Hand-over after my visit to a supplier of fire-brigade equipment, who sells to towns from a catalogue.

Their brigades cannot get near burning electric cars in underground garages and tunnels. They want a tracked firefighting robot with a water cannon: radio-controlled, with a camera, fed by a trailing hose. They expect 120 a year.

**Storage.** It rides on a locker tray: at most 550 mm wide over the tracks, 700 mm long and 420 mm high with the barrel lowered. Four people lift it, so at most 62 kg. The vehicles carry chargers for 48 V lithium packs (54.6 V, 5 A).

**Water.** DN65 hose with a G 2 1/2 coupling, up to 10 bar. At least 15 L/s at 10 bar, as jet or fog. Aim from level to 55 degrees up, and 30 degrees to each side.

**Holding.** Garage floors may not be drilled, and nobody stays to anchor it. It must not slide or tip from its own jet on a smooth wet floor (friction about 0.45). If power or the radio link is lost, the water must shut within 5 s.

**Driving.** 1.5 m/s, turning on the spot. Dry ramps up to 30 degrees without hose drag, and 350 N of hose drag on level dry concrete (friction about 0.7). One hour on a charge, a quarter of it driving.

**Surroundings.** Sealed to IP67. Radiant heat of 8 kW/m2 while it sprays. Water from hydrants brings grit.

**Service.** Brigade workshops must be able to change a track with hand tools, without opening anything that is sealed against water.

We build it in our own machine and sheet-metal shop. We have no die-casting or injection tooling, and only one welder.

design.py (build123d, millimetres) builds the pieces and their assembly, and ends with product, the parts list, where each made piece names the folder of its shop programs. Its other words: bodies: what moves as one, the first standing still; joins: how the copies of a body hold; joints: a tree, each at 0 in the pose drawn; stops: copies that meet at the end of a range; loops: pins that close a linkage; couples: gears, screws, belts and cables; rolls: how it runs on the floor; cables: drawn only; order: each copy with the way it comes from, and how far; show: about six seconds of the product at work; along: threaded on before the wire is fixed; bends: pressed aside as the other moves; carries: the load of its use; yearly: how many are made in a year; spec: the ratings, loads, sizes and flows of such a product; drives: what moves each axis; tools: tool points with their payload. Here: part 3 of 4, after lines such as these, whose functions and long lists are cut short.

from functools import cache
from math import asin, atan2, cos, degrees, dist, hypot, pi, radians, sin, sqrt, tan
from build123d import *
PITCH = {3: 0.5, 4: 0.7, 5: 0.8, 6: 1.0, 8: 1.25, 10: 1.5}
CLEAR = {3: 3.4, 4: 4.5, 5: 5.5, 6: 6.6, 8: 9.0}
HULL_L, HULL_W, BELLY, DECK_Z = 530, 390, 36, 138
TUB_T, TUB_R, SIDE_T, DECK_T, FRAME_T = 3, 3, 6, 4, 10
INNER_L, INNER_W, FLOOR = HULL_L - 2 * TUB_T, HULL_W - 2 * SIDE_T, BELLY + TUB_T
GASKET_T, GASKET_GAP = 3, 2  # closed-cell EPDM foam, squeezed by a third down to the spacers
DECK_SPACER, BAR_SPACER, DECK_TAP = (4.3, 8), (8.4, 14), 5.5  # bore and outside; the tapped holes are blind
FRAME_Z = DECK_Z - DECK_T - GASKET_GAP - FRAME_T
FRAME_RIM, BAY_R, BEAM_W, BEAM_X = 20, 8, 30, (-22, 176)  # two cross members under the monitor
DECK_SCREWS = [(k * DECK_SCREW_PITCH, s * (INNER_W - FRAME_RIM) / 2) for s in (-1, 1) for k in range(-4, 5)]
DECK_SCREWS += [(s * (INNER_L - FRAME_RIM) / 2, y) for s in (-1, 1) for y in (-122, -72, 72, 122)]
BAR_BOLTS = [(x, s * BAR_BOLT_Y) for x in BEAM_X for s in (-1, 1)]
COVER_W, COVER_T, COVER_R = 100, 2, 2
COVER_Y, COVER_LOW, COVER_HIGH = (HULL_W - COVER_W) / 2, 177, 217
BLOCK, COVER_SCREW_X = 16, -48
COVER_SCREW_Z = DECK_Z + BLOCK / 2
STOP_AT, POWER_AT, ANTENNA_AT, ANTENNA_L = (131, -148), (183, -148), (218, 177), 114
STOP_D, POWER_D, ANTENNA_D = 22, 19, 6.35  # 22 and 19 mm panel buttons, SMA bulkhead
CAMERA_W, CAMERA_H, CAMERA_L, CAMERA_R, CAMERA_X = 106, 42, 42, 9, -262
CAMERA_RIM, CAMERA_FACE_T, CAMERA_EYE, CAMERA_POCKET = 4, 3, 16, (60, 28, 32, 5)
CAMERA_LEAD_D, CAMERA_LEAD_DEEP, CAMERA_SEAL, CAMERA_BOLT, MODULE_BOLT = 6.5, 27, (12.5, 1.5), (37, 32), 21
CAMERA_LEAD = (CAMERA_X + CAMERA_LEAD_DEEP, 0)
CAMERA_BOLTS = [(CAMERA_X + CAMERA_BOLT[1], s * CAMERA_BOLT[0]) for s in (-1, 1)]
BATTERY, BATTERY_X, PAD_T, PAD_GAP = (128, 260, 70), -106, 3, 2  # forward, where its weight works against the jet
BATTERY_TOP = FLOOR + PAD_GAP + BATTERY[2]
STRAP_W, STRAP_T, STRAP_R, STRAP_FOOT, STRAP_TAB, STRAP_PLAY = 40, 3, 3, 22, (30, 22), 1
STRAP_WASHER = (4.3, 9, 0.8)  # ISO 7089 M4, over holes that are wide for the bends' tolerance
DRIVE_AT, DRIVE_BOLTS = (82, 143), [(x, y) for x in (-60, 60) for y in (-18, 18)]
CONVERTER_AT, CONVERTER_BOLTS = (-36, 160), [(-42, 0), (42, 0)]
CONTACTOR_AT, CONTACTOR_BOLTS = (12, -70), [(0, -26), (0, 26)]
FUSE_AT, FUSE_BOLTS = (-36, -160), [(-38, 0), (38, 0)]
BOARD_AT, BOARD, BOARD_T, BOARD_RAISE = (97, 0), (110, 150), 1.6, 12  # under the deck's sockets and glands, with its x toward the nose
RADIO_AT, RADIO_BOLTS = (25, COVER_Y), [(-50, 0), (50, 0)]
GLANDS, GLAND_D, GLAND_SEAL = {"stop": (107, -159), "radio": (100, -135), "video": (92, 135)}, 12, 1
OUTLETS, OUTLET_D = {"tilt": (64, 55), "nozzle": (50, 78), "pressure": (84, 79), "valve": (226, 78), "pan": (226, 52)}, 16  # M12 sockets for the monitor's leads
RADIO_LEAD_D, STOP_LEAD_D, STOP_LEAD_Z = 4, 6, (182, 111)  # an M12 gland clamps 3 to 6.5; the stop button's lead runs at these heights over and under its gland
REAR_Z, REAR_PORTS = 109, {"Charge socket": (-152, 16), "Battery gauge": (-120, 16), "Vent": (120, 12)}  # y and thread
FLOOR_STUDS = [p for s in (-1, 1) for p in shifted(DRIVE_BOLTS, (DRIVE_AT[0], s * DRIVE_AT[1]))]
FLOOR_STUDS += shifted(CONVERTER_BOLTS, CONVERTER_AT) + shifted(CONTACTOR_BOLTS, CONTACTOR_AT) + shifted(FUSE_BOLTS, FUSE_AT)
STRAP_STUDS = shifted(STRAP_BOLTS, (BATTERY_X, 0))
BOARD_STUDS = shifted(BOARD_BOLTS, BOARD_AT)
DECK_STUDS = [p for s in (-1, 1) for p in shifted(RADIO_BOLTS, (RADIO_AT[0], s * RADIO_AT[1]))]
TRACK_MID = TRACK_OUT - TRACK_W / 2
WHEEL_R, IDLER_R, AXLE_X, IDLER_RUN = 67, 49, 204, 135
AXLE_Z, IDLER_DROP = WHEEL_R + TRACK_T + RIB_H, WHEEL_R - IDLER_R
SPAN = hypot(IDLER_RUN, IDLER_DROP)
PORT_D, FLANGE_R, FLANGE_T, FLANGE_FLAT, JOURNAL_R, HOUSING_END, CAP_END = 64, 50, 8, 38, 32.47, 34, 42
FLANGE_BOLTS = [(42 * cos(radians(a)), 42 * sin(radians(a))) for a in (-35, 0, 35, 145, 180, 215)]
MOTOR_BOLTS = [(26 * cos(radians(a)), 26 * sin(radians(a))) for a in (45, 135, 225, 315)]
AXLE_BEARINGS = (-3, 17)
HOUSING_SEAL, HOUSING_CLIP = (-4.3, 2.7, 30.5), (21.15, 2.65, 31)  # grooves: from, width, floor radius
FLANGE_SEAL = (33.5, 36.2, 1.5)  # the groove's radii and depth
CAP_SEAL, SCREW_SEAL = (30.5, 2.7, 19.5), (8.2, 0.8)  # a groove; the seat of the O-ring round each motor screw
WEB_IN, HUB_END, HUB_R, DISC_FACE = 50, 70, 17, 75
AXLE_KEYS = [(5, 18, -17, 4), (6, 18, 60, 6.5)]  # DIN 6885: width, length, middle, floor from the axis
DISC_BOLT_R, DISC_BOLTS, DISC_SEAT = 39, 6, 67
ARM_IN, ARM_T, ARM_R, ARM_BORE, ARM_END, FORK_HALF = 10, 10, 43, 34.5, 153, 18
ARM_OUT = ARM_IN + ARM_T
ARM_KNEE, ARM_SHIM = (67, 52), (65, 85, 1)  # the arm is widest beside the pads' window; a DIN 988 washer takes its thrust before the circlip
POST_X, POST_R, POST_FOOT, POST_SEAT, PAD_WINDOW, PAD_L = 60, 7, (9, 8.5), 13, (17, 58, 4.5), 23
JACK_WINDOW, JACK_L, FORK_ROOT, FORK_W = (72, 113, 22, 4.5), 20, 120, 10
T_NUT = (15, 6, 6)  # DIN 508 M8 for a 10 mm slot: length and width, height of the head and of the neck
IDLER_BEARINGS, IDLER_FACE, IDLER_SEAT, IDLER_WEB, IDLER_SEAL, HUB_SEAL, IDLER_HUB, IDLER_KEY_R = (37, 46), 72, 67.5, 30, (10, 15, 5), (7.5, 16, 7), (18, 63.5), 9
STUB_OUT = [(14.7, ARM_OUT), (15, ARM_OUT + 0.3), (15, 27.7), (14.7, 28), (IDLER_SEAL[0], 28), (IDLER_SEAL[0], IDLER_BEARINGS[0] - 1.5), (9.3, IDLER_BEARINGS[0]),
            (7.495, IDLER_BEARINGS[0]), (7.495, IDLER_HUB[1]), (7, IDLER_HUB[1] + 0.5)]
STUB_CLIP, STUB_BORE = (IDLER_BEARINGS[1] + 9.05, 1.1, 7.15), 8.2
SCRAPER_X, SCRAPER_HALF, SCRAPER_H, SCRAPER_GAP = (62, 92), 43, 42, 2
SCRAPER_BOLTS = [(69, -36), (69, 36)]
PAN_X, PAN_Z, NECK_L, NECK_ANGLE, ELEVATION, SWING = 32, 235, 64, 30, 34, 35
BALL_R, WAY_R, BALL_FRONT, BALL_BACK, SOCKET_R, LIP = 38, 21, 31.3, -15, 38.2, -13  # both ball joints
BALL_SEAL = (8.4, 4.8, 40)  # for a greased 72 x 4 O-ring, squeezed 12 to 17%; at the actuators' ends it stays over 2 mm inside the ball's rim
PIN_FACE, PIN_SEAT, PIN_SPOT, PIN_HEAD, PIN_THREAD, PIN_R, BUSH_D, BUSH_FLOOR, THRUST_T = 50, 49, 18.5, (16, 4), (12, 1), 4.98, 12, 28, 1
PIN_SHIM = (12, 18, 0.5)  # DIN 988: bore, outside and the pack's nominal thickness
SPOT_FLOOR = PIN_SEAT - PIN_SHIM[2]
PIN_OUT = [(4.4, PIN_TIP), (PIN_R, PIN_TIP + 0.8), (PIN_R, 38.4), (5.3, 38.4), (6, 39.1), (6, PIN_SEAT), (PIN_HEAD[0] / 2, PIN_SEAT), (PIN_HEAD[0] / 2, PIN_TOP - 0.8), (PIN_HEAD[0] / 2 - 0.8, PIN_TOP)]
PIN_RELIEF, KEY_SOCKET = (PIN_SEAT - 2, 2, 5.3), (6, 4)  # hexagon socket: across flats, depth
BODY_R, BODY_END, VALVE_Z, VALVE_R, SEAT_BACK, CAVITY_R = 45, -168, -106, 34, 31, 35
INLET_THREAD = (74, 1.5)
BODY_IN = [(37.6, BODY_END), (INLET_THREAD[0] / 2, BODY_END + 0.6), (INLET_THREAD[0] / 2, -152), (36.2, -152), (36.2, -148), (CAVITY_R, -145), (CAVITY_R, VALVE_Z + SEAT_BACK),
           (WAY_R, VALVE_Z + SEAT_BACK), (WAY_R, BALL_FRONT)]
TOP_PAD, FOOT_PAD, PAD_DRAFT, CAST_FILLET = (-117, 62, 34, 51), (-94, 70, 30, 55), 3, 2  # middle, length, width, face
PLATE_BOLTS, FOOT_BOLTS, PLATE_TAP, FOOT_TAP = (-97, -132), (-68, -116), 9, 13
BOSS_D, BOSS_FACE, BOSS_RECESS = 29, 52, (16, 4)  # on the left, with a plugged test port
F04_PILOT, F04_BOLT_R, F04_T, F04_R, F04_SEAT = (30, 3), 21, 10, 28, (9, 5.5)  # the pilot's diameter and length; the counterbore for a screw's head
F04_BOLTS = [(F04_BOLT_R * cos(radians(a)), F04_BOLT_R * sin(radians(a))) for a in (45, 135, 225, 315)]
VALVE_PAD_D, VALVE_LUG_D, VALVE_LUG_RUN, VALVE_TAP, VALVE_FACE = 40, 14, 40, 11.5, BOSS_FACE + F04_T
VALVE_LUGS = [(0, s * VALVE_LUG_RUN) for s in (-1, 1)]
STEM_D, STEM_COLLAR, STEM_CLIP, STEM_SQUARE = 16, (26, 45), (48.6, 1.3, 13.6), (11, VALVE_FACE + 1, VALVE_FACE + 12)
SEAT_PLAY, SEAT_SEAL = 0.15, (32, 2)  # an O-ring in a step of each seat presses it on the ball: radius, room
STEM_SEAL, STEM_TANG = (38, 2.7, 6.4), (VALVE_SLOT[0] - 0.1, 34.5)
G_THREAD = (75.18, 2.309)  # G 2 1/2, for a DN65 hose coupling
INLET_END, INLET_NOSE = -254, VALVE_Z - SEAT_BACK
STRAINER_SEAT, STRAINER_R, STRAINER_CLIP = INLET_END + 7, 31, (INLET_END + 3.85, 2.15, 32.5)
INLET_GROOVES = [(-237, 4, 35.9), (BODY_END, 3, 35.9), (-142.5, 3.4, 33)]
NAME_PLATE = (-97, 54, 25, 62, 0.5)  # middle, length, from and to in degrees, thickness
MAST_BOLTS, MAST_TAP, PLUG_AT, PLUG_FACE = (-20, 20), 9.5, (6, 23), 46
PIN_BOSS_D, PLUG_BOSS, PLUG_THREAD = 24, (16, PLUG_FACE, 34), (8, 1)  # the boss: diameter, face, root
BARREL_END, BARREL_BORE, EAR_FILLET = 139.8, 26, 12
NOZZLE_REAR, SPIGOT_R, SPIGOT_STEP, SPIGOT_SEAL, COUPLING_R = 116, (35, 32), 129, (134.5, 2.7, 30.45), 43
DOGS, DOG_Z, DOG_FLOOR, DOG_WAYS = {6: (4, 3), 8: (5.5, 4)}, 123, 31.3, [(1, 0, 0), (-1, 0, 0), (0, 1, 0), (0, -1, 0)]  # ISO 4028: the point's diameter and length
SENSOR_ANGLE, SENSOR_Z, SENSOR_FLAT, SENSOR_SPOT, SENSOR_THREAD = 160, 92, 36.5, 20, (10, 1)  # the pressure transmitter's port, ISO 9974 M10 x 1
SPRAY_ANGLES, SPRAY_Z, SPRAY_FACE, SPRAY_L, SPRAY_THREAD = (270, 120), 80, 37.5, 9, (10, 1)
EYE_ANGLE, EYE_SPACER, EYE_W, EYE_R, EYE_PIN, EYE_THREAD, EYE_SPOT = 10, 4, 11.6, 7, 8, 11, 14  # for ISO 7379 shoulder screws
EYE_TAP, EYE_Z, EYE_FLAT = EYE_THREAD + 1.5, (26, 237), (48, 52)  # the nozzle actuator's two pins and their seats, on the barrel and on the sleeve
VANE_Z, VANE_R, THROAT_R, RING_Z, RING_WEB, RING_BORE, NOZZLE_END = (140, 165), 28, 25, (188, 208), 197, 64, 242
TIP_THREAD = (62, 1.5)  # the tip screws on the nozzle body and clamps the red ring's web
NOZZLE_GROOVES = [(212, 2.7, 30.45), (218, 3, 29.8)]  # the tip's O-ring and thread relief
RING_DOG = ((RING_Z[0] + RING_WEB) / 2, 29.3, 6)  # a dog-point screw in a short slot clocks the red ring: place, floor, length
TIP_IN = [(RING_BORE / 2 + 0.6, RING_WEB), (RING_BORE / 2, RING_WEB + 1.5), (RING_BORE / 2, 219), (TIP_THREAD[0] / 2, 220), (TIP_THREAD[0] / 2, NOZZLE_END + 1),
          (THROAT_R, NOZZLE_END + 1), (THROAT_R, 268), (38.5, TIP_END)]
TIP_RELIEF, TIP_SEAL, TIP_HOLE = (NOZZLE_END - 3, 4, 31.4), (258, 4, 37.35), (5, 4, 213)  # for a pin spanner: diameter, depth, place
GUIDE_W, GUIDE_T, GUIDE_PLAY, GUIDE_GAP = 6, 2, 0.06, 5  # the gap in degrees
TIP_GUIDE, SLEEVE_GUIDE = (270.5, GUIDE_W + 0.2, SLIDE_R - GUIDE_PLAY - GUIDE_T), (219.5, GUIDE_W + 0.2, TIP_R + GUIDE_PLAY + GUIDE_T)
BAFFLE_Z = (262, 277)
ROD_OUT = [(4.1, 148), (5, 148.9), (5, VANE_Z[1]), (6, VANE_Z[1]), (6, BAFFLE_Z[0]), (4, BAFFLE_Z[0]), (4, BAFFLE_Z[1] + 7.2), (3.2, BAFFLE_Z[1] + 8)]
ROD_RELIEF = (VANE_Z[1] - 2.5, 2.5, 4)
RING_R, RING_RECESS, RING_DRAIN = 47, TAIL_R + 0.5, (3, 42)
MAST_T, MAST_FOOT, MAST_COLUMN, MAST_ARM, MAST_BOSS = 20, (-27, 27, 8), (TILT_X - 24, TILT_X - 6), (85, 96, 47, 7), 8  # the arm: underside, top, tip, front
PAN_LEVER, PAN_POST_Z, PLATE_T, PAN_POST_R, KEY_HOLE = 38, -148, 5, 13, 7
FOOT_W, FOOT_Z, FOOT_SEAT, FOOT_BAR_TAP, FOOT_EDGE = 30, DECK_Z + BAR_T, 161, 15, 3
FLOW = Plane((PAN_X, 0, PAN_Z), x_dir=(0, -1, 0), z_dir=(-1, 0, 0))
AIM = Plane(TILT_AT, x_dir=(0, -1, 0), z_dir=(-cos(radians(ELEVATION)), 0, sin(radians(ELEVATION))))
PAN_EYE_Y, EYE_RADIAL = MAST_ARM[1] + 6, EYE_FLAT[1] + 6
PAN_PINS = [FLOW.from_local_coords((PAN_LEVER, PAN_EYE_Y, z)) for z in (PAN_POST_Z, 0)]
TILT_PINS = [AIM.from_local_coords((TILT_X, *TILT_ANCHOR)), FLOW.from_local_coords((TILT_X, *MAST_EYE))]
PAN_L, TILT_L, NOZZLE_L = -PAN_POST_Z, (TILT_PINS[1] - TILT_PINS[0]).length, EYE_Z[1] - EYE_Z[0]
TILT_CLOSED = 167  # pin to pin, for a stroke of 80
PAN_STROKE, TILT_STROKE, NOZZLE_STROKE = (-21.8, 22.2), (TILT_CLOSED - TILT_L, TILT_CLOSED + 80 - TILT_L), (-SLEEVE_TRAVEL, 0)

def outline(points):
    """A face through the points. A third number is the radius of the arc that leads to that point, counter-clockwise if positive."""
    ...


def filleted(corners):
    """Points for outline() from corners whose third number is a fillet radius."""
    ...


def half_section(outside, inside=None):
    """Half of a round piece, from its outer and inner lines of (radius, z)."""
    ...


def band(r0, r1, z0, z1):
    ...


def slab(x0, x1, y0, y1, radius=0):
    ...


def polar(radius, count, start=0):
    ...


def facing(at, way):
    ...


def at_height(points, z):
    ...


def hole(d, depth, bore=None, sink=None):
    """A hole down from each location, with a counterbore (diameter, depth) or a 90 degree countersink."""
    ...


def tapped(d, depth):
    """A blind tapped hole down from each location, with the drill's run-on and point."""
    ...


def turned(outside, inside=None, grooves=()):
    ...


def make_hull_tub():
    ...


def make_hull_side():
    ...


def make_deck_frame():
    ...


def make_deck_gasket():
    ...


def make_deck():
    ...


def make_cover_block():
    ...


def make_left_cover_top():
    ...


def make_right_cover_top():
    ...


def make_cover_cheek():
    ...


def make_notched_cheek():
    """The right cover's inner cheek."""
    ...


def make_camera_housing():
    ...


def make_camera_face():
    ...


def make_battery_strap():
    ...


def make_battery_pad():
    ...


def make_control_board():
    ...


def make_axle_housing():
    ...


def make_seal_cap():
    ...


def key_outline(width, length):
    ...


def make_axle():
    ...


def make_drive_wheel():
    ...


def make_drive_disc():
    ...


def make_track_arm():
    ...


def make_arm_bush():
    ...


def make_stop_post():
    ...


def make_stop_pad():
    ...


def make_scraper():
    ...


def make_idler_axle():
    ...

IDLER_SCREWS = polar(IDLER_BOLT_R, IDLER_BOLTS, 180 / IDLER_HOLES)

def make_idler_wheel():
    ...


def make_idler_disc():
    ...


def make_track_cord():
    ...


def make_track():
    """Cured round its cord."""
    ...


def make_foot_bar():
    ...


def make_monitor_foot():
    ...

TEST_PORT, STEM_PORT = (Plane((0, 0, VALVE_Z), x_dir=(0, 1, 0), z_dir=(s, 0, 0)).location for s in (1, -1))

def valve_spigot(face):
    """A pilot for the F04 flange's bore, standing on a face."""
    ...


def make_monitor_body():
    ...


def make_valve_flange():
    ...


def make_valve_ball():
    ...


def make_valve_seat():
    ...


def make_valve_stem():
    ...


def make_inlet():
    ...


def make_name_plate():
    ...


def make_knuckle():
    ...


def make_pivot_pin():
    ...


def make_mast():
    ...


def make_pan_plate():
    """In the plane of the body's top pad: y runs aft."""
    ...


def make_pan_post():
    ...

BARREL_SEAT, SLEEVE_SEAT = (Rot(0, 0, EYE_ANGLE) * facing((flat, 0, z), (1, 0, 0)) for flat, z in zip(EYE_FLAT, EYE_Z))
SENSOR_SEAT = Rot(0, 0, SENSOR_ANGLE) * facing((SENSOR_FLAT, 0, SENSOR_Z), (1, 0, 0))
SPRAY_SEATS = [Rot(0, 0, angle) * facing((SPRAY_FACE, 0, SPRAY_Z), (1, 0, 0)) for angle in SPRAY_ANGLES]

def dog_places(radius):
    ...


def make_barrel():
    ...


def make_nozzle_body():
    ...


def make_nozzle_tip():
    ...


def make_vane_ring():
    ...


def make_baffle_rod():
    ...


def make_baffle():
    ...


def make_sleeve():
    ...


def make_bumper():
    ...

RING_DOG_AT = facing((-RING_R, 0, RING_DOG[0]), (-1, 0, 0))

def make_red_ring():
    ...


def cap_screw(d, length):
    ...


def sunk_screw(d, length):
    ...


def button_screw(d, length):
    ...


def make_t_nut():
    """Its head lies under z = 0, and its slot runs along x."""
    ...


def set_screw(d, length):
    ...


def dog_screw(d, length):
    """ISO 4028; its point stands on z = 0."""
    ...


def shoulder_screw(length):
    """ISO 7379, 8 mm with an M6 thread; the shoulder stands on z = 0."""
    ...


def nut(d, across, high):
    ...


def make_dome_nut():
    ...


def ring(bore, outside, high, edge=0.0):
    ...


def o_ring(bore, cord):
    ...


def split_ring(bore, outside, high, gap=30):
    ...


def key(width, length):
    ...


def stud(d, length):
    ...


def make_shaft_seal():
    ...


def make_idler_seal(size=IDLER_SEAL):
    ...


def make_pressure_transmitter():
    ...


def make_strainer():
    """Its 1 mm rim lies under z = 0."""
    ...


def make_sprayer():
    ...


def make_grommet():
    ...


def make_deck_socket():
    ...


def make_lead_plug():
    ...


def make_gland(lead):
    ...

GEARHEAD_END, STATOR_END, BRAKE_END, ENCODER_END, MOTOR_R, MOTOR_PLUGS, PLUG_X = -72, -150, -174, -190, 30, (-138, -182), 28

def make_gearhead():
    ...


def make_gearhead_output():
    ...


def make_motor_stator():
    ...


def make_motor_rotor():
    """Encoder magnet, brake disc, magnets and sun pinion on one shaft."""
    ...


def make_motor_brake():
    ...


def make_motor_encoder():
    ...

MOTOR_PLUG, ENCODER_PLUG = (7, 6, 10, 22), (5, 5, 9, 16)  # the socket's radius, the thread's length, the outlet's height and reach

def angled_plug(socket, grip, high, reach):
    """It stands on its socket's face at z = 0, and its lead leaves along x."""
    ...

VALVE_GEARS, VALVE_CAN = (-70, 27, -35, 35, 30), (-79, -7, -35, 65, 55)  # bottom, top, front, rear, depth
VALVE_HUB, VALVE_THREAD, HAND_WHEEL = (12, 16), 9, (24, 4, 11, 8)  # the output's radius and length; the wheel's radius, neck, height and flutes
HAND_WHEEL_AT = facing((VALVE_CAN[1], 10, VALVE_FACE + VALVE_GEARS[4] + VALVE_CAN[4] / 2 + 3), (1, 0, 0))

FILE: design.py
def make_valve_actuator():
    spigot, (radius, long), root = valve_spigot(0), VALVE_HUB, STEM_SQUARE[1]
    with BuildPart() as case:
        extrude(Pos(0, 0, VALVE_FACE) * slab(*VALVE_GEARS[:4], 14), VALVE_GEARS[4])
        extrude(Pos(0, 0, VALVE_FACE + VALVE_GEARS[4]) * slab(*VALVE_CAN[:4], 8), VALVE_CAN[4])
        fillet(case.faces().sort_by(Axis.Z)[-1].edges(), 4)
        add(facing((0, 0, VALVE_FACE), (0, 0, -1)) * spigot)
        revolve(half_section([(10, VALVE_FACE - F04_PILOT[1]), (10, root), (radius + 0.03, root), (radius + 0.03, root + long + 0.2)]), Axis.Z, mode=Mode.SUBTRACT)
        with Locations(*[facing((x, y, VALVE_FACE), (0, 0, -1)) for x, y in F04_BOLTS]):
            tapped(5, VALVE_THREAD)
    return case.part


def make_hand_wheel():
    """It runs free until it is pressed down, and then winds the valve in 12 turns."""
    radius, neck, high, flutes = HAND_WHEEL
    with BuildPart() as wheel:
        revolve(half_section([(6, 0), (6, neck), (radius, neck), (radius, neck + high - 2), (radius - 2, neck + high, 2)]), Axis.Z)
        with at_height(polar(radius + 2, flutes), neck + high):
            hole(12, high)
    return wheel.part


def make_valve_coupling():
    (across, root, top), (radius, long) = STEM_SQUARE, VALVE_HUB
    with BuildPart() as hub:
        revolve(band(0, radius, root + 0.1, root + long + 0.1), Axis.Z)
        extrude(slab(-across / 2, across / 2, -across / 2, across / 2), top + 1, mode=Mode.SUBTRACT)
    return hub.part


# Linear actuators: the case pivots about x at the origin, and the rod leaves along z.
def eye(z, toward):
    """A flat eye at z, whose tongue reaches to toward."""
    side = EYE_R if toward > z else -EYE_R
    extrude(Plane.YZ * outline([(side, z, EYE_R), (side * 0.7, toward), (-side * 0.7, toward), (-side, z)]), EYE_W / 2, both=True)
    with Locations(facing((EYE_W / 2, 0, z), (1, 0, 0))):
        hole(EYE_PIN, EYE_W)


def rod_way(radius, piston, stroke, mouth):
    """The room for the rod, whose 4 mm nut ends its stroke at each end."""
    revolve(half_section([(radius + 1.05, piston + stroke[0]), (radius + 1.05, piston + stroke[1] + 4), (radius + 0.04, piston + stroke[1] + 4), (radius + 0.04, mouth)]), Axis.Z, mode=Mode.SUBTRACT)


def gear_case(radius, offset, rear, front, seam):
    """The case across tube and motor, with the seam of its cover."""
    inner, skin, outer = (Pos(0, offset / 2) * key_outline(2 * r, offset + 2 * r) for r in (radius - CASE_SEAM, radius, radius + 1))
    extrude(Pos(0, 0, rear) * skin, front - rear)
    extrude(Pos(0, 0, seam) * (outer - inner), CASE_SEAM, mode=Mode.SUBTRACT)


def case_ribs(offset, reach, angles, start, end):
    """Lengthwise ribs on a tube or a motor."""
    extrude([Pos(0, offset, start) * Rot(0, 0, a) * slab(0, reach, -CASE_RIB / 2, CASE_RIB / 2, 0.8) for a in angles], end - start)


def actuator_rod(radius, piston, length):
    with BuildPart() as rod:
        revolve(half_section([(radius + 1, piston), (radius + 1, piston + 4), (radius, piston + 4), (radius, length - 8)]), Axis.Z)
        eye(length, length - 9)
    return rod.part


# Behind its nut's travel the tilt actuator has 34 mm of case for thrust bearing and gears, and before it 25 mm for guide bush and wiper.
TILT_GEARS, TILT_MOUTH, TILT_MOTOR = (14, 48), TILT_CLOSED - 10, (27, 12.5, 140)  # the motor: offset, radius, end
PAN_ROD, TILT_ROD, NOZZLE_ROD = (6, 64), (5, TILT_GEARS[1] - TILT_STROKE[0]), (5, 120)  # radius, and where the nut stands
NOZZLE_GEARS, NOZZLE_MOTOR = (24, 46), (38, 14, 125)  # from and to; offset, radius, end
# The pan actuator is folded too: thrust bearing and gears lie behind its nut's travel, and motor and potentiometer beside its tube, on the right
PAN_GEARS, PAN_MOTOR, PAN_MOUTH = (14, 41), (31, 15, 118), 112
CASE_SEAM, CASE_RIB, CASE_WEB = 0.8, 3, 8  # the web joins motor and tube


def make_pan_actuator():
    (rear, front), (offset, radius, end) = PAN_GEARS, PAN_MOTOR
    motor = turned([(radius - 0.5, front), (radius - 0.5, end - 16), (11, end - 14), (11, end - 1), (10, end)])
    with BuildPart() as case:
        gear_case(radius + 0.5, offset, rear, front, rear + 10)
        chamfer(case.faces().sort_by(Axis.Z)[0].edges(), 1.5)
        revolve(half_section([(radius, front), (radius, 56), (radius - 0.7, 57), (radius - 0.7, 102), (radius, 103), (radius, PAN_MOUTH - 2), (radius - 2, PAN_MOUTH)]), Axis.Z)
        case_ribs(0, radius - 0.1, (0, -60, -120, 180), 55, 104)
        add(Pos(0, offset) * motor)
        extrude(Plane.YZ.offset(-EYE_W / 2) * outline([(13, 0, 13), (13, 20), (-13, 20), (-13, 0)]), 17.5)
        with Locations(facing((17.5 - EYE_W / 2, 0, 0), (1, 0, 0))):
            hole(EYE_PIN, 17.5, bore=(14, 17.5 - EYE_W))
        rod_way(*PAN_ROD, PAN_STROKE, PAN_MOUTH)
    return case.part

def make_tilt_actuator():
    (rear, front), (offset, radius, end) = TILT_GEARS, TILT_MOTOR
    side = outline(filleted([(-radius, rear), (9, rear, 3), (offset, front - 13, 20), (offset + radius, front - 6, 10), (offset + radius, front + 10), (-radius, front + 10)]))
    with BuildPart() as case:
        gear_case(radius, offset, rear, front + 10, front + 6)
        extrude(Plane.YZ * side, radius + 1, both=True, mode=Mode.INTERSECT)
        revolve(half_section([(10.5, front), (10.5, TILT_MOUTH - 2), (8.5, TILT_MOUTH)]), Axis.Z)
        add(Pos(0, offset) * turned([(radius - 0.5, front), (radius - 0.5, end - 2), (8, end), (8, TILT_MOUTH + 2), (7, TILT_MOUTH + 3)]))  # motor and potentiometer
        extrude(Pos(0, 0, front) * slab(-CASE_WEB / 2, CASE_WEB / 2, 0, offset), end - 2 - front)
        case_ribs(offset, radius + 0.5, (45, 135), front + 10, end - 2)
        eye(0, rear + 1)
        rod_way(*TILT_ROD, TILT_STROKE, TILT_MOUTH)
    return case.part


def make_nozzle_actuator():
    (rear, front), (offset, radius, end) = NOZZLE_GEARS, NOZZLE_MOTOR
    with BuildPart() as case:
        gear_case(radius, offset, rear, front, rear + 8)
        revolve(half_section([(10, front), (10, 150), (8, 152)]), Axis.Z)
        extrude(Pos(0, 0, front) * slab(-CASE_WEB / 2, CASE_WEB / 2, 0, offset), end - 2 - front)
        case_ribs(0, 11, (-30, 30), front, 150)
        with Locations((0, offset, front)):
            Cylinder(radius - 0.5, end - front, align=(Align.CENTER, Align.CENTER, Align.MIN))
        eye(0, rear + 1)
        rod_way(*NOZZLE_ROD, NOZZLE_STROKE, 152)
    return case.part


def make_motor_end_cap():
    return turned([(NOZZLE_MOTOR[1] - 0.5, 0), (NOZZLE_MOTOR[1] - 0.5, 2), (NOZZLE_MOTOR[1] - 1.5, 3)])


def flanged_box(long, wide, high, bolts, sockets, flange=(10, 0)):
    """A unit in a closed case on a 3 mm base plate, with keyed sockets on top."""
    with BuildPart() as unit:
        extrude(slab(-long / 2 - flange[0], long / 2 + flange[0], -wide / 2 - flange[1], wide / 2 + flange[1], 3), 3)
        extrude(slab(-long / 2, long / 2, -wide / 2, wide / 2, 2), high - 4)
        extrude([Pos(x, y, high - 4) * slab(-5, 5, -5, 5, 1.5) for x, y in sockets], 4)
        with at_height(bolts, 3):
            hole(CLEAR[4], 3)
    return unit.part


DRIVE_H, CONVERTER_H, CONTACTOR_H, FUSE_H, RADIO_H = 36, 31, 48, 22, 22
DRIVE_PORTS = {"plus": (-45, 20), "link": (-45, -20), "minus": (-28, 0), "front motor": (-5, 20), "front encoder": (-5, -20), "control": (28, 0), "rear motor": (45, 20), "rear encoder": (45, -20)}
CONVERTER_PORTS, FUSE_PORTS, CONTACTOR_PORTS = [(-27, 0), (28, 0)], [(-22, 0), (22, 0)], [(-11, -10), (11, -10), (0, 14)]  # in, out, coil
BATTERY_PORTS = {"plus": (48, -1, 49), "converter": (43, 1, 49), "left minus": (1, -118, 56), "right minus": (1, 118, 56), "pack": (1, 41, 40),
                 "Charge socket": (31, -1, 61), "Battery gauge": (52, -1, 61)}


def battery_port(name):
    """Where a lead leaves the pack through its gland, and the way that it faces."""
    x, y, z = BATTERY_PORTS[name]
    return ((x * BATTERY[0] / 2, y, z), (x, 0, 0)) if abs(x) == 1 else ((x, y * BATTERY[1] / 2, z), (0, y, 0))


def make_battery():
    with BuildPart() as pack:
        extrude(slab(-BATTERY[0] / 2, BATTERY[0] / 2, -BATTERY[1] / 2, BATTERY[1] / 2, 6), BATTERY[2])
        fillet(pack.edges().group_by(Axis.Z)[-1], 3)
        with Locations(*[facing(*battery_port(name)) for name in BATTERY_PORTS]):
            hole(11, 1)
    return pack.part


def make_camera_module():
    with BuildPart() as module:
        extrude(slab(-MODULE_BOLT - 4, MODULE_BOLT + 4, -6, 6, 2), 2)
        extrude(slab(-14, 14, -12, 12, 2), 14)
        revolve(half_section([(7, 14), (7, 25), (5, 25), (0, 26, 13)]), Axis.Z)
        with at_height([(-MODULE_BOLT, 0), (MODULE_BOLT, 0)], 2):
            hole(CLEAR[4], 2)
    return module.part


def make_stop_button():
    return turned([(10, -45), (10, -12), (STOP_D / 2, -12), (STOP_D / 2, 0), (14, 0), (14, 9), (12, 11), (12, 15), (16, 17), (16, 26), (14, 28, 2)])


def make_power_button():
    return turned([(8, -28), (8, -12), (POWER_D / 2, -12), (POWER_D / 2, 0), (11, 0), (11, 0.8), (9.5, 1.8), (8, 1.8), (8, 1.2)], [(0, -28), (0, 1.2)])


def make_antenna():
    return turned([(ANTENNA_D / 2, -10), (ANTENNA_D / 2, 0), (5.5, 0), (5.5, 8), (4.8, 10), (4.5, ANTENNA_L - 4), (0.5, ANTENNA_L, 4)])


def panel_unit(d, head, deep):
    return turned([(d / 2, -deep), (d / 2, 0), (d / 2 + 3, 0), (d / 2 + 3, head - 1), (d / 2 + 2, head)])


# ================================================================ places
CORNERS = {"front left": (-1, -1), "front right": (-1, 1), "rear left": (1, -1), "rear right": (1, 1)}
HUBS = [Plane((sx * AXLE_X, sy * HULL_W / 2, AXLE_Z), x_dir=(-sx, 0, 0), z_dir=(0, sy, 0)).location for sx, sy in CORNERS.values()]
ARMS = [Plane(hub.position, x_dir=(-sx * IDLER_RUN, 0, -IDLER_DROP), z_dir=(0, sy, 0)).location for hub, (sx, sy) in zip(HUBS, CORNERS.values())]
MOTORS = [Plane(hub.position, x_dir=(0, 0, 1), z_dir=(0, sy, 0)).location for hub, (_, sy) in zip(HUBS, CORNERS.values())]
MOTOR_SOCKETS, ENCODER_SOCKETS = ([Plane((sx * AXLE_X, sy * (HULL_W / 2 + z), AXLE_Z + PLUG_X), x_dir=(-sx * sin(radians(turn)), sy * cos(radians(turn)), 0), z_dir=(0, 0, 1)).location
                                   for sx, sy in CORNERS.values()] for z, turn in zip(MOTOR_PLUGS, (0, 25)))
IDLERS = [arm * Pos(SPAN, 0, 0) for arm in ARMS]
TRACKS = [arm * Pos(0, 0, TRACK_MID) * Rot(0 if sx == sy else 180, 0, 0) for arm, (sx, sy) in zip(ARMS, CORNERS.values())]
BODY, BARREL, UNDER = FLOW.location, AIM.location, Rot(180, 0, 0)
PIVOTS = [BODY * facing((0, 0, 0), (0, s, 0)) for s in (-1, 1)] + [BARREL * facing((0, 0, 0), (s, 0, 0)) for s in (-1, 1)]
VALVE_STEM = BODY * STEM_PORT
PAN_PLATE = BODY * Plane((0, TOP_PAD[3], 0), x_dir=(1, 0, 0), z_dir=(0, 1, 0)).location
PAN_CASE = Plane(PAN_PINS[0], x_dir=(0, 0, 1), z_dir=PAN_PINS[1] - PAN_PINS[0]).location
TILT_CASE = Plane(TILT_PINS[0], x_dir=(0, 1, 0), z_dir=TILT_PINS[1] - TILT_PINS[0]).location
NOZZLE_CASE = BARREL * Rot(0, 0, EYE_ANGLE) * Pos(EYE_RADIAL, 0, EYE_Z[0])
CAMERA = Plane((CAMERA_X, 0, DECK_Z + CAMERA_H / 2), x_dir=(0, -1, 0), z_dir=(-1, 0, 0)).location
UPRIGHT = Plane.XZ.location
CHEEK_PLACES = [Pos(0, s * COVER_Y + y, 0) * UPRIGHT for s in (-1, 1) for y in (COVER_T - COVER_W / 2, COVER_W / 2)]
BLOCK_WAYS = [((x, s * COVER_Y + y, COVER_SCREW_Z), way) for s in (-1, 1) for x, y, way in (
    (COVER_T - HULL_L / 2, 0, (-1, 0, 0)), (HULL_L / 2 - COVER_T, 0, (1, 0, 0)), (COVER_SCREW_X, COVER_T - COVER_W / 2, (0, -1, 0)), (COVER_SCREW_X, COVER_W / 2 - COVER_T, (0, 1, 0)))]
BLOCKS = [Plane(at, x_dir=(0, 0, 1), z_dir=way).location for at, way in BLOCK_WAYS]
REAR = {name: facing((HULL_L / 2, y, REAR_Z), (1, 0, 0)) for name, (y, _) in REAR_PORTS.items()}
BOARD_Z = FLOOR + BOARD_RAISE
BOARD_PLACE = Pos(*BOARD_AT, BOARD_Z) * Rot(0, 0, 180)


def at_each(frames, piece, *places):
    """A copy of the piece at each of the places in each of the frames."""
    return [frame * place * piece for frame in frames for place in places or [Pos()]]


def spots(points, z):
    return [Pos(x, y, z) for x, y in points]


def up(z):
    return Pos(0, 0, z)


if __name__ == "__main__":
    assembly = Compound(children=[
        make_hull_tub(),  # Hull tub-1
        *at_each([Rot(0, 0, a) * Pos(0, -INNER_W / 2, 0) * UPRIGHT for a in (0, 180)], make_hull_side()),  # Hull side
        up(FRAME_Z) * make_deck_frame(),  # Deck frame-1
        up(FRAME_Z + FRAME_T - (GASKET_T - GASKET_GAP) / 2) * make_deck_gasket(),  # Deck gasket-1
        *at_each(spots(BAR_BOLTS, FRAME_Z), stud(8, 40)),  # Frame stud
        *at_each(spots(DECK_SCREWS, FRAME_Z + FRAME_T), ring(*DECK_SPACER, GASKET_GAP)),  # Deck spacer
        *at_each(spots(BAR_BOLTS, FRAME_Z + FRAME_T), ring(*BAR_SPACER, GASKET_GAP)),  # Stud spacer
        up(DECK_Z - DECK_T) * make_deck(),  # Deck-1
        *at_each(spots(DECK_SCREWS, DECK_Z), sunk_screw(4, 10)),  # Deck screw
        *at_each(BLOCKS, make_cover_block()),  # Cover block
        Pos(0, -COVER_Y, 0) * make_left_cover_top(),  # Left cover top-1
        Pos(0, COVER_Y, 0) * make_right_cover_top(),  # Right cover top-1
        *at_each([CHEEK_PLACES[k] for k in (0, 1, 3)], make_cover_cheek()),  # Cover cheek
        CHEEK_PLACES[2] * make_notched_cheek(),  # Notched cheek-1
        *at_each(BLOCKS, button_screw(4, 10), up(COVER_T)),  # Cover screw
        Pos(*STOP_AT, COVER_HIGH) * make_stop_button(),  # Stop button-1
        Pos(*STOP_AT, COVER_HIGH - COVER_T) * UNDER * nut(STOP_D, 27, 5),  # Stop button nut-1
        Pos(*POWER_AT, COVER_HIGH) * make_power_button(),  # Power button-1
        Pos(*POWER_AT, COVER_HIGH - COVER_T) * UNDER * nut(POWER_D, 22, 3),  # Power button nut-1
        *at_each([Pos(ANTENNA_AT[0], s * ANTENNA_AT[1], COVER_HIGH) for s in (-1, 1)], make_antenna()),  # Antenna
        *at_each([Pos(ANTENNA_AT[0], s * ANTENNA_AT[1], COVER_HIGH - COVER_T) for s in (-1, 1)], nut(ANTENNA_D, 9, 3), UNDER),  # Antenna nut
        CAMERA * make_camera_housing(),  # Camera housing-1
        CAMERA * make_camera_face(),  # Camera face-1
        CAMERA * up(-CAMERA_FACE_T - 2) * turned([(11, 0), (11, 2)]),  # Camera glass-1
        CAMERA * up(-CAMERA_POCKET[2]) * make_camera_module(),  # Camera module-1
        *at_each([CAMERA], cap_screw(4, 6), *spots([(-MODULE_BOLT, 0), (MODULE_BOLT, 0)], 2 - CAMERA_POCKET[2])),  # Module screw
        Pos(*CAMERA_LEAD, DECK_Z + CAMERA_SEAL[1] / 2) * o_ring(8, 2),  # Camera seal-1
        Pos(*CAMERA_LEAD, DECK_Z - DECK_T) * make_grommet(),  # Grommet-1
        *at_each(spots(CAMERA_BOLTS, DECK_Z - DECK_T - 1), ring(4.2, 8, 1)),  # Camera washer
        *at_each(spots(CAMERA_BOLTS, DECK_Z - DECK_T - 1), cap_screw(4, 12), UNDER),  # Camera screw
        *at_each(spots(GLANDS.values(), DECK_Z), ring(GLAND_D, 16, GLAND_SEAL)),  # Gland washer
        *at_each(spots([GLANDS["radio"], GLANDS["video"]], DECK_Z + GLAND_SEAL), make_gland(RADIO_LEAD_D)),  # Gland
        Pos(*GLANDS["stop"], DECK_Z + GLAND_SEAL) * make_gland(STOP_LEAD_D),  # Stop gland-1
        *at_each(spots(GLANDS.values(), DECK_Z - DECK_T) + [REAR["Vent"] * up(-TUB_T)], nut(GLAND_D, 15, 3), UNDER),  # Gland nut
        *at_each(spots(OUTLETS.values(), DECK_Z), make_deck_socket()),  # Deck socket
        *at_each(spots(OUTLETS.values(), DECK_Z - DECK_T), nut(OUTLET_D, 19, 3), UNDER),  # Deck socket nut
        *at_each(spots(OUTLETS.values(), DECK_Z), make_lead_plug()),  # Lead plug
        *at_each(spots(DECK_STUDS, DECK_Z - DECK_T), stud(4, 15)),  # Deck stud
        Pos(RADIO_AT[0], -RADIO_AT[1], DECK_Z) * flanged_box(90, 56, RADIO_H, RADIO_BOLTS, [(35, 10), (20, -20)]),  # Data radio-1
        Pos(*RADIO_AT, DECK_Z) * flanged_box(90, 56, RADIO_H, RADIO_BOLTS, [(35, -10), (20, 20)]),  # Video transmitter-1
        *at_each(spots(DECK_STUDS, DECK_Z + 3), nut(4, 7, 5)),  # Radio nut

        *at_each(spots(FLOOR_STUDS + STRAP_STUDS, BELLY), stud(4, 15)),  # Floor stud
        *at_each([Pos(DRIVE_AT[0], s * DRIVE_AT[1], FLOOR) for s in (-1, 1)], flanged_box(110, 76, DRIVE_H, DRIVE_BOLTS, DRIVE_PORTS.values())),  # Servo drive
        Pos(*CONVERTER_AT, FLOOR) * flanged_box(74, 44, CONVERTER_H, CONVERTER_BOLTS, CONVERTER_PORTS),  # Converter-1
        Pos(*CONTACTOR_AT, FLOOR) * flanged_box(42, 42, CONTACTOR_H, CONTACTOR_BOLTS, CONTACTOR_PORTS, (0, 10)),  # Contactor-1
        Pos(*FUSE_AT, FLOOR) * flanged_box(66, 26, FUSE_H, FUSE_BOLTS, FUSE_PORTS),  # Fuse holder-1
        *at_each(spots(STRAP_STUDS, FLOOR + STRAP_T), ring(*STRAP_WASHER)),  # Strap washer
        *at_each(spots(FLOOR_STUDS, FLOOR + 3) + spots(STRAP_STUDS, FLOOR + STRAP_T + STRAP_WASHER[2]), nut(4, 7, 5)),  # Floor nut
        Pos(BATTERY_X, 0, FLOOR) * make_battery_pad(),  # Battery pad-1
        Pos(BATTERY_X, 0, FLOOR + PAD_GAP) * make_battery(),  # Battery-1
        Pos(BATTERY_X, 0, BATTERY_TOP + STRAP_T) * make_battery_strap(),  # Battery strap-1
        *at_each(spots(BOARD_STUDS, BELLY), stud(3, 8)),  # Board stud
        *at_each(spots(BOARD_STUDS, FLOOR), nut(3, 5.5, BOARD_RAISE)),  # Board spacer
        BOARD_PLACE * make_control_board(),  # Control board-1
        *at_each(spots(BOARD_STUDS, BOARD_Z + BOARD_T), cap_screw(3, 6)),  # Board screw
        REAR["Charge socket"] * panel_unit(16, 8, 18),  # Charge socket-1
        REAR["Battery gauge"] * panel_unit(16, 3, 18),  # Battery gauge-1
        REAR["Vent"] * panel_unit(12, 6, 10),  # Vent-1
        *at_each([REAR["Charge socket"], REAR["Battery gauge"]], nut(16, 19, 3), up(-TUB_T) * UNDER),  # Socket nut

        *at_each(HUBS, make_axle_housing()),  # Axle housing
        *at_each(HUBS, o_ring(61, 2), up(HOUSING_SEAL[0] + HOUSING_SEAL[1] / 2)),  # Housing seal
        *at_each(HUBS, o_ring(2 * FLANGE_SEAL[0], 2), up(FLANGE_SEAL[2] / 2)),  # Flange seal
        *at_each(HUBS, sunk_screw(6, 16), *spots(FLANGE_BOLTS, FLANGE_T)),  # Flange screw
        *at_each(HUBS, ring(27.6, 42, 12, 0.5), *map(up, AXLE_BEARINGS)),  # Axle bearing outer
        *at_each(HUBS, ring(20, 27, 12, 0.5), *map(up, AXLE_BEARINGS)),  # Axle bearing inner
        *at_each(HUBS, make_seal_cap()),  # Seal cap
        *at_each(HUBS, o_ring(39, 2), up(CAP_SEAL[0] + CAP_SEAL[1] / 2)),  # Cap seal
        *at_each(HUBS, o_ring(6, 1), *spots(MOTOR_BOLTS, HOUSING_END + SCREW_SEAL[1] / 2)),  # Screw seal
        *at_each(HUBS, make_shaft_seal(), up(CAP_END - 7)),  # Shaft seal
        *at_each(HUBS, ring(5.2, 9, 1), *spots(MOTOR_BOLTS, CAP_END)),  # Sealing washer
        *at_each(HUBS, cap_screw(5, 55), *spots(MOTOR_BOLTS, CAP_END + 1)),  # Motor screw
        *at_each(MOTORS, make_gearhead()),  # Gearhead
        *at_each(ARMS, make_gearhead_output()),  # Gearhead output
        *at_each(MOTORS, make_motor_stator()),  # Motor stator
        *at_each(MOTORS, make_motor_rotor()),  # Motor rotor
        *at_each(MOTORS, make_motor_brake()),  # Motor brake
        *at_each(MOTORS, make_motor_encoder()),  # Motor encoder
        *at_each(MOTOR_SOCKETS, angled_plug(*MOTOR_PLUG)),  # Motor plug
        *at_each(ENCODER_SOCKETS, angled_plug(*ENCODER_PLUG)),  # Encoder plug
        *at_each(ARMS, make_axle()),  # Axle
        *at_each(ARMS, key(*AXLE_KEYS[0][:2]), Plane.YZ.offset(AXLE_KEYS[0][3]).location * Pos(0, AXLE_KEYS[0][2])),  # Motor key
        *at_each(ARMS, key(*AXLE_KEYS[1][:2]), Plane.YZ.offset(AXLE_KEYS[1][3]).location * Pos(0, AXLE_KEYS[1][2])),  # Wheel key
        *at_each(ARMS, make_drive_wheel()),  # Drive wheel
        *at_each(ARMS, make_drive_disc()),  # Drive disc
        *at_each(ARMS, cap_screw(5, 16), *spots(polar(DISC_BOLT_R, DISC_BOLTS, 30), DISC_SEAT)),  # Disc screw
        *at_each(ARMS, button_screw(8, 20), up(DISC_FACE)),  # Axle screw
        *at_each(ARMS, make_stop_post(), Pos(POST_X, 0, 0)),  # Stop post
        *at_each(ARMS, cap_screw(6, 20), Pos(POST_X, 0, POST_SEAT)),  # Post screw
        *at_each(ARMS, make_track_arm(), up(ARM_IN)),  # Track arm
        *at_each(ARMS, make_arm_bush()),  # Arm bush
        *at_each(HUBS, ring(*ARM_SHIM), up(HOUSING_CLIP[0] - ARM_SHIM[2])),  # Arm washer
        *at_each(HUBS, split_ring(62, 74, 2.5), up(HOUSING_CLIP[0] + 0.05)),  # Arm circlip
        *at_each(ARMS, make_stop_pad(), *[Pos(POST_X, 0, ARM_IN) * Rot(0, 0, a) * Pos(0, PAD_WINDOW[1] / 2) for a in (0, 180)]),  # Stop pad
        *at_each(ARMS, make_scraper(), up(ARM_OUT)),  # Scraper
        *at_each(ARMS, cap_screw(6, 50), *spots(SCRAPER_BOLTS, ARM_OUT + SCRAPER_H)),  # Scraper screw
        *at_each(ARMS, cap_screw(5, JACK_L), facing((SPAN - T_NUT[0] / 2 - JACK_L, 0, ARM_IN + ARM_T / 2), (-1, 0, 0))),  # Jack screw
        *at_each(IDLERS, make_idler_axle()),  # Idler axle
        *at_each(IDLERS, make_t_nut(), up(ARM_IN)),  # Clamp nut
        *at_each(IDLERS, ring(8.2, 14, 1), up(STUB_OUT[-1][1])),  # Clamp washer
        *at_each(IDLERS, cap_screw(8, 60), up(STUB_OUT[-1][1] + 1)),  # Clamp bolt
        *at_each(IDLERS, ring(21, 32, 9, 0.4), *map(up, IDLER_BEARINGS)),  # Idler bearing outer
        *at_each(IDLERS, ring(15, 20.4, 9, 0.4), *map(up, IDLER_BEARINGS)),  # Idler bearing inner
        *at_each(IDLERS, split_ring(14.3, 19, 1), up(STUB_CLIP[0] + 0.05)),  # Idler circlip
        *at_each(IDLERS, make_idler_wheel()),  # Idler wheel
        *at_each(IDLERS, make_idler_disc()),  # Idler disc
        *at_each(IDLERS, make_idler_seal(), up(IDLER_WEB)),  # Idler seal
        *at_each(IDLERS, make_idler_seal(HUB_SEAL), up(IDLER_HUB[1] - 0.5) * UNDER),  # Hub seal
        *at_each(IDLERS, cap_screw(4, 16), *spots(IDLER_SCREWS, IDLER_SEAT)),  # Idler screw
        *at_each(TRACKS, make_track()),  # Track
        *at_each(TRACKS, make_track_cord()),  # Track cord

        *at_each([Pos(x, 0, DECK_Z) for x in BEAM_X], make_foot_bar()),  # Foot bar
        *at_each(spots(BAR_BOLTS, FOOT_Z), ring(8.4, 16, 1.6)),  # Bar washer
        *at_each(spots(BAR_BOLTS, FOOT_Z + 1.6), nut(8, 13, 9)),  # Bar nut
        *at_each([Pos(x, 0, DECK_Z) for x in BEAM_X], sunk_screw(8, 25), UNDER),  # Foot screw
        UPRIGHT * make_monitor_foot(),  # Monitor foot-1
        *at_each([Pos(PAN_X - z, 0, FOOT_SEAT) for z in FOOT_BOLTS], cap_screw(8, 30), UNDER),  # Body screw
        BODY * make_monitor_body(),  # Monitor body-1
        BODY * Rot(0, 0, NAME_PLATE[2]) * make_name_plate(),  # Name plate-1
        BODY * up(VALVE_Z) * Rot(0, 0, 180) * make_valve_ball(),  # Valve ball-1
        *at_each([BODY * up(VALVE_Z)], make_valve_seat(), UNDER, Pos()),  # Valve seat
        *at_each([BODY * up(VALVE_Z + s * (SEAT_BACK - SEAT_SEAL[1] / 2)) for s in (1, -1)], o_ring(64, 2.5)),  # Seat seal
        VALVE_STEM * make_valve_stem(),  # Valve stem-1
        VALVE_STEM * up(STEM_SEAL[0] + STEM_SEAL[1] / 2) * o_ring(13, 2),  # Stem seal-1
        VALVE_STEM * up(STEM_CLIP[0] + 0.05) * split_ring(21, 2 * STEM_CLIP[2], 1.2),  # Stem circlip-1
        VALVE_STEM * make_valve_actuator(),  # Valve actuator-1
        VALVE_STEM * make_valve_coupling(),  # Valve coupling-1
        VALVE_STEM * HAND_WHEEL_AT * make_hand_wheel(),  # Hand wheel-1
        VALVE_STEM * up(BOSS_FACE) * make_valve_flange(),  # Valve flange-1
        *at_each([VALVE_STEM * at for at in spots(F04_BOLTS, BOSS_FACE + F04_SEAT[1])], cap_screw(5, 12), UNDER),  # Valve screw
        *at_each([VALVE_STEM], cap_screw(5, 20), *spots(VALVE_LUGS, VALVE_FACE)),  # Lug screw
        BODY * make_inlet(),  # Inlet-1
        BODY * up(STRAINER_SEAT) * make_strainer(),  # Strainer-1
        BODY * up(STRAINER_CLIP[0] + 0.1) * split_ring(56, 2 * STRAINER_CLIP[2], 2),  # Strainer circlip-1
        BODY * up(INLET_GROOVES[2][0] + INLET_GROOVES[2][1] / 2) * o_ring(66, 2.5),  # Inlet seal-1
        *at_each(PIVOTS, ring(4, BUSH_D - 0.1, THRUST_T), up(BUSH_FLOOR)),  # Thrust washer
        *at_each(PIVOTS, ring(10, BUSH_D, 8, 0.3), up(BUSH_FLOOR + THRUST_T)),  # Pivot bush
        *at_each(PIVOTS, ring(*PIN_SHIM), up(SPOT_FLOOR)),  # Pivot shim
        *at_each(PIVOTS, make_pivot_pin()),  # Pivot pin
        *at_each([BODY, BARREL], o_ring(72, 4), up(BALL_SEAL[0] + BALL_SEAL[1] / 2)),  # Ball seal
        BODY * make_knuckle(),  # Knuckle-1
        *at_each([BODY], set_screw(8, 8), facing((PLUG_FACE - 0.5, *PLUG_AT), (1, 0, 0)), TEST_PORT * up(BOSS_FACE - BOSS_RECESS[1] - 0.5)),  # Gauge plug
        BODY * make_mast(),  # Mast-1
        *at_each([BODY], cap_screw(6, 16), *[facing((x, PIN_FACE + MAST_FOOT[2], 0), (0, 1, 0)) for x in MAST_BOLTS]),  # Mast screw
        PAN_PLATE * make_pan_plate(),  # Pan plate-1
        *at_each([PAN_PLATE], sunk_screw(6, 12), *[Pos(0, -z, PLATE_T) for z in PLATE_BOLTS]),  # Plate screw
        PAN_PLATE * Pos(PAN_LEVER, -PAN_POST_Z, -TOP_PAD[3]) * make_pan_post(),  # Pan post-1
        PAN_PLATE * Pos(PAN_LEVER, -PAN_POST_Z, 0) * UNDER * button_screw(8, 16),  # Pan post screw-1
        PAN_CASE * make_pan_actuator(),  # Pan actuator-1
        PAN_CASE * actuator_rod(*PAN_ROD, PAN_L),  # Pan rod-1
        TILT_CASE * make_tilt_actuator(),  # Tilt actuator-1
        TILT_CASE * actuator_rod(*TILT_ROD, TILT_L),  # Tilt rod-1
        *at_each([Pos(at) * up(-6) for at in PAN_PINS] + [facing(at, (0, -1, 0)) * up(-6) for at in TILT_PINS[::-1]], shoulder_screw(12)),  # Eye screw
        BARREL * make_barrel(),  # Barrel-1
        BARREL * SENSOR_SEAT * make_pressure_transmitter(),  # Pressure transmitter-1
        *at_each([BARREL], make_sprayer(), *SPRAY_SEATS),  # Sprayer
        BARREL * up(SPIGOT_SEAL[0] + SPIGOT_SEAL[1] / 2) * o_ring(61, 2),  # Nozzle seal-1
        *at_each([BARREL], dog_screw(8, 12), *dog_places(DOG_FLOOR)),  # Nozzle screw
        BARREL * make_nozzle_body(),  # Nozzle body-1
        BARREL * up(NOZZLE_GROOVES[0][0] + NOZZLE_GROOVES[0][1] / 2) * o_ring(61, 2),  # Tip seal-1

        BARREL * make_nozzle_tip(),  # Nozzle tip-1
        BARREL * make_vane_ring(),  # Vane ring-1
        BARREL * make_baffle_rod(),  # Baffle rod-1
        BARREL * make_baffle(),  # Baffle-1
        BARREL * up(BAFFLE_Z[1]) * make_dome_nut(),  # Baffle nut-1
        BARREL * up(TIP_SEAL[0] + TIP_SEAL[1] / 2) * o_ring(74.5, 3),  # Sleeve seal-1
        BARREL * up(TIP_GUIDE[0] + 0.1) * split_ring(2 * TIP_GUIDE[2], 2 * (TIP_GUIDE[2] + GUIDE_T), GUIDE_W, GUIDE_GAP),  # Tip guide ring-1
        BARREL * up(SLEEVE_GUIDE[0] + 0.1) * split_ring(2 * (SLEEVE_GUIDE[2] - GUIDE_T), 2 * SLEEVE_GUIDE[2], GUIDE_W, GUIDE_GAP),  # Sleeve guide ring-1
        BARREL * make_sleeve(),  # Sleeve-1
        BARREL * make_bumper(),  # Bumper-1
        BARREL * make_red_ring(),  # Red ring-1
        BARREL * RING_DOG_AT * up(RING_DOG[1] - RING_R) * dog_screw(6, 16),  # Ring screw-1
        NOZZLE_CASE * make_nozzle_actuator(),  # Nozzle actuator-1
        NOZZLE_CASE * Pos(0, NOZZLE_MOTOR[0], NOZZLE_MOTOR[2]) * make_motor_end_cap(),  # Motor end cap-1
        NOZZLE_CASE * actuator_rod(*NOZZLE_ROD, NOZZLE_L),  # Nozzle rod-1
        BARREL * BARREL_SEAT * ring(8.1, 13, EYE_SPACER),  # Eye spacer-1
        BARREL * BARREL_SEAT * shoulder_screw(16),  # Barrel eye screw-1
        BARREL * SLEEVE_SEAT * shoulder_screw(12),  # Sleeve eye screw-1
    ])


# ================================================================ the product
def made(name, material, finish, **more):
    return {name: {"folder": name.lower().replace(" ", "_"), "material": material, "finish": finish, **more}}


def bought(name, what, finish=None, **more):
    return {name: {"bought": what, **({"finish": finish} if finish else {}), **more}}


def thread(male, d, pitch, start, end):
    ends = [list(p) if isinstance(p, tuple) else [0, 0, p] for p in (start, end)]
    return {"male": male, "d": d, "pitch": pitch, "from": ends[0], "to": ends[1]}


def pin_threads(axis):
    return [thread(False, *PIN_THREAD, tuple(s * SPOT_FLOOR * a for a in axis), tuple(s * SOCKET_R * a for a in axis)) for s in (-1, 1)]


ALU, SHEET_ALU, CAST_ALU, STEEL, STAINLESS = "aluminium 6061-T6", "aluminium 5052-H32", "aluminium A356", "mild steel S235", "stainless steel 303"
GREY, ORANGE, RED, BLACK, DARK, BRIGHT = "#3c3d3f paint", "#ff7a14 paint", "#ee1c24 paint", "#1b1b1c paint", "blackened steel", "stainless steel"
ANODISED, PLASTIC, RUBBER = "#1b1b1c anodised aluminium", "black plastic", "black rubber"
GEARMOTOR = "brushless planetary gearmotor 48 V 400 W 3000 rpm, gearbox 12:1 with 14 mm keyed bore, 24 V spring brake 2 N m, magnetic encoder"
PAN_UNIT = "linear actuator 24 V 600 N 6 mm/s, stroke 44, 126 between pins closed, parallel motor, self-locking, potentiometer, IP67"
TILT_UNIT = "linear actuator 24 V 800 N 9 mm/s, stroke 80, 167 between pins closed, parallel motor, self-locking, potentiometer, IP67"
VALVE_UNIT = ("fail-safe quarter-turn valve actuator 24 V 60 W 33 N m, 90 degrees in 3 s, ISO 5211 F04 with 11 mm square, self-locking worm, PWM positioner, 4 to 20 mA feedback, "
              "shut by its own 330 J capacitors on loss of supply or signal, declutching hand wheel, IP67")
IDLER_BEARING = "ball bearing 6002-2RS, stainless, sealed and greased"
NOZZLE_UNIT = "linear actuator 24 V 400 N 5 mm/s, stroke 20, self-locking, potentiometer, IP67"


def seal(name, size, compound="NBR"):
    return bought(name, f"ORING {size}", RUBBER, material=f"rubber {compound}")


def panel_nut(name, d, pitch, high):
    return bought(name, f"panel nut {d} x {pitch}", "nickel", material="brass C360", threads=[thread(False, d, pitch, 0, high)])


def eye_screw(name, length):
    return bought(name, f"shoulder screw ISO 7379 8 x {length}, M6, class 12.9, zinc flake", "black zinc", material="alloy steel 42CrMo4", threads=[thread(True, 6, PITCH[6], 0, -EYE_THREAD)])


def dog_point(name, d, length):
    return bought(name, f"set screw with dog point ISO 4028 M{d} x {length}, A4", "black stainless steel", material="stainless steel", threads=[thread(True, d, PITCH[d], DOGS[d][1], length)])


def socket_thread(size, z):
    return [thread(True, 2 * size[0], 1, (PLUG_X, 0, z), (PLUG_X - size[1], 0, z))]


def plug(name, what, size, grams):
    return bought(name, f"angled {what} plug M{2 * size[0]}, keyed, with coupling nut", PLASTIC, material="PA6", grams=grams, threads=[thread(False, 2 * size[0], 1, -size[1], 0)])


PIECES = {
    **made("Hull tub", STEEL, GREY), **made("Hull side", STEEL, GREY), **made("Deck frame", STEEL, GREY),
    **made("Deck gasket", "foam", "black foam"), **made("Deck", SHEET_ALU, GREY), **made("Cover block", ALU, GREY),
    **made("Left cover top", SHEET_ALU, ORANGE), **made("Right cover top", SHEET_ALU, ORANGE), **made("Cover cheek", SHEET_ALU, ORANGE),
    **made("Camera housing", ALU, ANODISED), **made("Camera face", SHEET_ALU, GREY),
    **made("Battery strap", SHEET_ALU, "aluminium"), **made("Battery pad", "foam", "black foam"), **made("Control board", "FR4", "green"),
    **made("Axle housing", ALU, ANODISED), **made("Seal cap", ALU, ANODISED), **made("Axle", STAINLESS, BRIGHT),
    **made("Drive wheel", ALU, ANODISED), **made("Drive disc", ALU, ANODISED), **made("Track", "rubber CR", RUBBER),
    **made("Track arm", ALU, ANODISED), **made("Arm bush", "acetal (POM)", PLASTIC), **made("Stop post", STAINLESS, BRIGHT),
    **made("Stop pad", "rubber NR", RUBBER), **made("Scraper", ALU, ANODISED),
    **made("Idler axle", STAINLESS, BRIGHT), **made("Idler wheel", ALU, ANODISED), **made("Idler disc", ALU, ANODISED),
    **made("Foot bar", ALU, ANODISED), **made("Monitor foot", ALU, RED), **made("Name plate", SHEET_ALU, "aluminium"),
    **made("Monitor body", CAST_ALU, RED, threads=[thread(False, *INLET_THREAD, BODY_END, BODY_IN[2][1]),
                                                    thread(False, *PLUG_THREAD, (BOSS_FACE - BOSS_RECESS[1], 0, VALVE_Z), (CAVITY_R, 0, VALVE_Z))]),
    **made("Valve ball", ALU, "anodised aluminium"), **made("Valve seat", "PTFE", "white plastic"), **made("Valve stem", "stainless steel 420", BRIGHT),
    **made("Inlet", ALU, ANODISED, threads=[thread(True, *INLET_THREAD, -153, BODY_END + 3), thread(True, *G_THREAD, INLET_END, INLET_GROOVES[0][0])]),
    **made("Knuckle", CAST_ALU, RED, threads=[*pin_threads((0, 1, 0)), thread(False, *PLUG_THREAD, (PLUG_FACE, *PLUG_AT), (PLUG_FACE - 9, *PLUG_AT))]),
    **made("Pivot pin", "stainless steel 420", BRIGHT, threads=[thread(True, *PIN_THREAD, PIN_OUT[3][1], PIN_RELIEF[0])]),
    **made("Mast", ALU, ANODISED), **made("Pan plate", "structural steel S355", BLACK), **made("Pan post", ALU, ANODISED),
    **made("Barrel", ALU, ANODISED, threads=[*pin_threads((1, 0, 0)), thread(False, *SENSOR_THREAD, *(tuple((SENSOR_SEAT * up(z)).position) for z in (0, BARREL_BORE - SENSOR_FLAT))),
                                              *[thread(False, *SPRAY_THREAD, *(tuple((seat * up(z)).position) for z in (0, BARREL_BORE - SPRAY_FACE))) for seat in SPRAY_SEATS]]),
    **made("Nozzle body", ALU, ANODISED, threads=[thread(True, *TIP_THREAD, NOZZLE_END, sum(NOZZLE_GROOVES[1][:2]))]),
    **made("Nozzle tip", ALU, ANODISED, threads=[thread(False, *TIP_THREAD, TIP_IN[3][1], TIP_RELIEF[0])]),
    **made("Vane ring", ALU, ANODISED, threads=[thread(False, 10, PITCH[10], VANE_Z[1], VANE_Z[0])]),
    **made("Baffle rod", STAINLESS, BRIGHT, threads=[thread(True, 10, PITCH[10], ROD_OUT[0][1], ROD_RELIEF[0]), thread(True, 8, PITCH[8], ROD_OUT[-1][1], BAFFLE_Z[1] - 3)]),
    **made("Baffle", ALU, ANODISED), **made("Sleeve", ALU, ANODISED), **made("Bumper", "rubber EPDM", RUBBER),
    **made("Red ring", ALU, RED), **made("Valve flange", ALU, ANODISED), **made("Notched cheek", SHEET_ALU, ORANGE),

    **bought("Gearhead", GEARMOTOR, "steel", material="steel", grams=620, threads=[thread(False, 5, PITCH[5], (x, y, -SIDE_T), (x, y, -SIDE_T - 10)) for x, y in MOTOR_BOLTS]),
    **bought("Gearhead output", GEARMOTOR, "steel", material="steel", grams=380), **bought("Motor stator", GEARMOTOR, BLACK, material="steel", grams=900, threads=socket_thread(MOTOR_PLUG, MOTOR_PLUGS[0])),
    **bought("Motor rotor", GEARMOTOR, "steel", material="steel", grams=360), **bought("Motor brake", GEARMOTOR, "steel", material="steel", grams=330),
    **bought("Motor encoder", GEARMOTOR, PLASTIC, material="aluminium", grams=60, threads=socket_thread(ENCODER_PLUG, MOTOR_PLUGS[1])),
    **plug("Motor plug", "20 A motor and brake", MOTOR_PLUG, 20), **plug("Encoder plug", "encoder", ENCODER_PLUG, 8),
    **bought("Pan actuator", PAN_UNIT, BLACK, material="aluminium", grams=430), **bought("Pan rod", PAN_UNIT, DARK, material="stainless steel", grams=60),
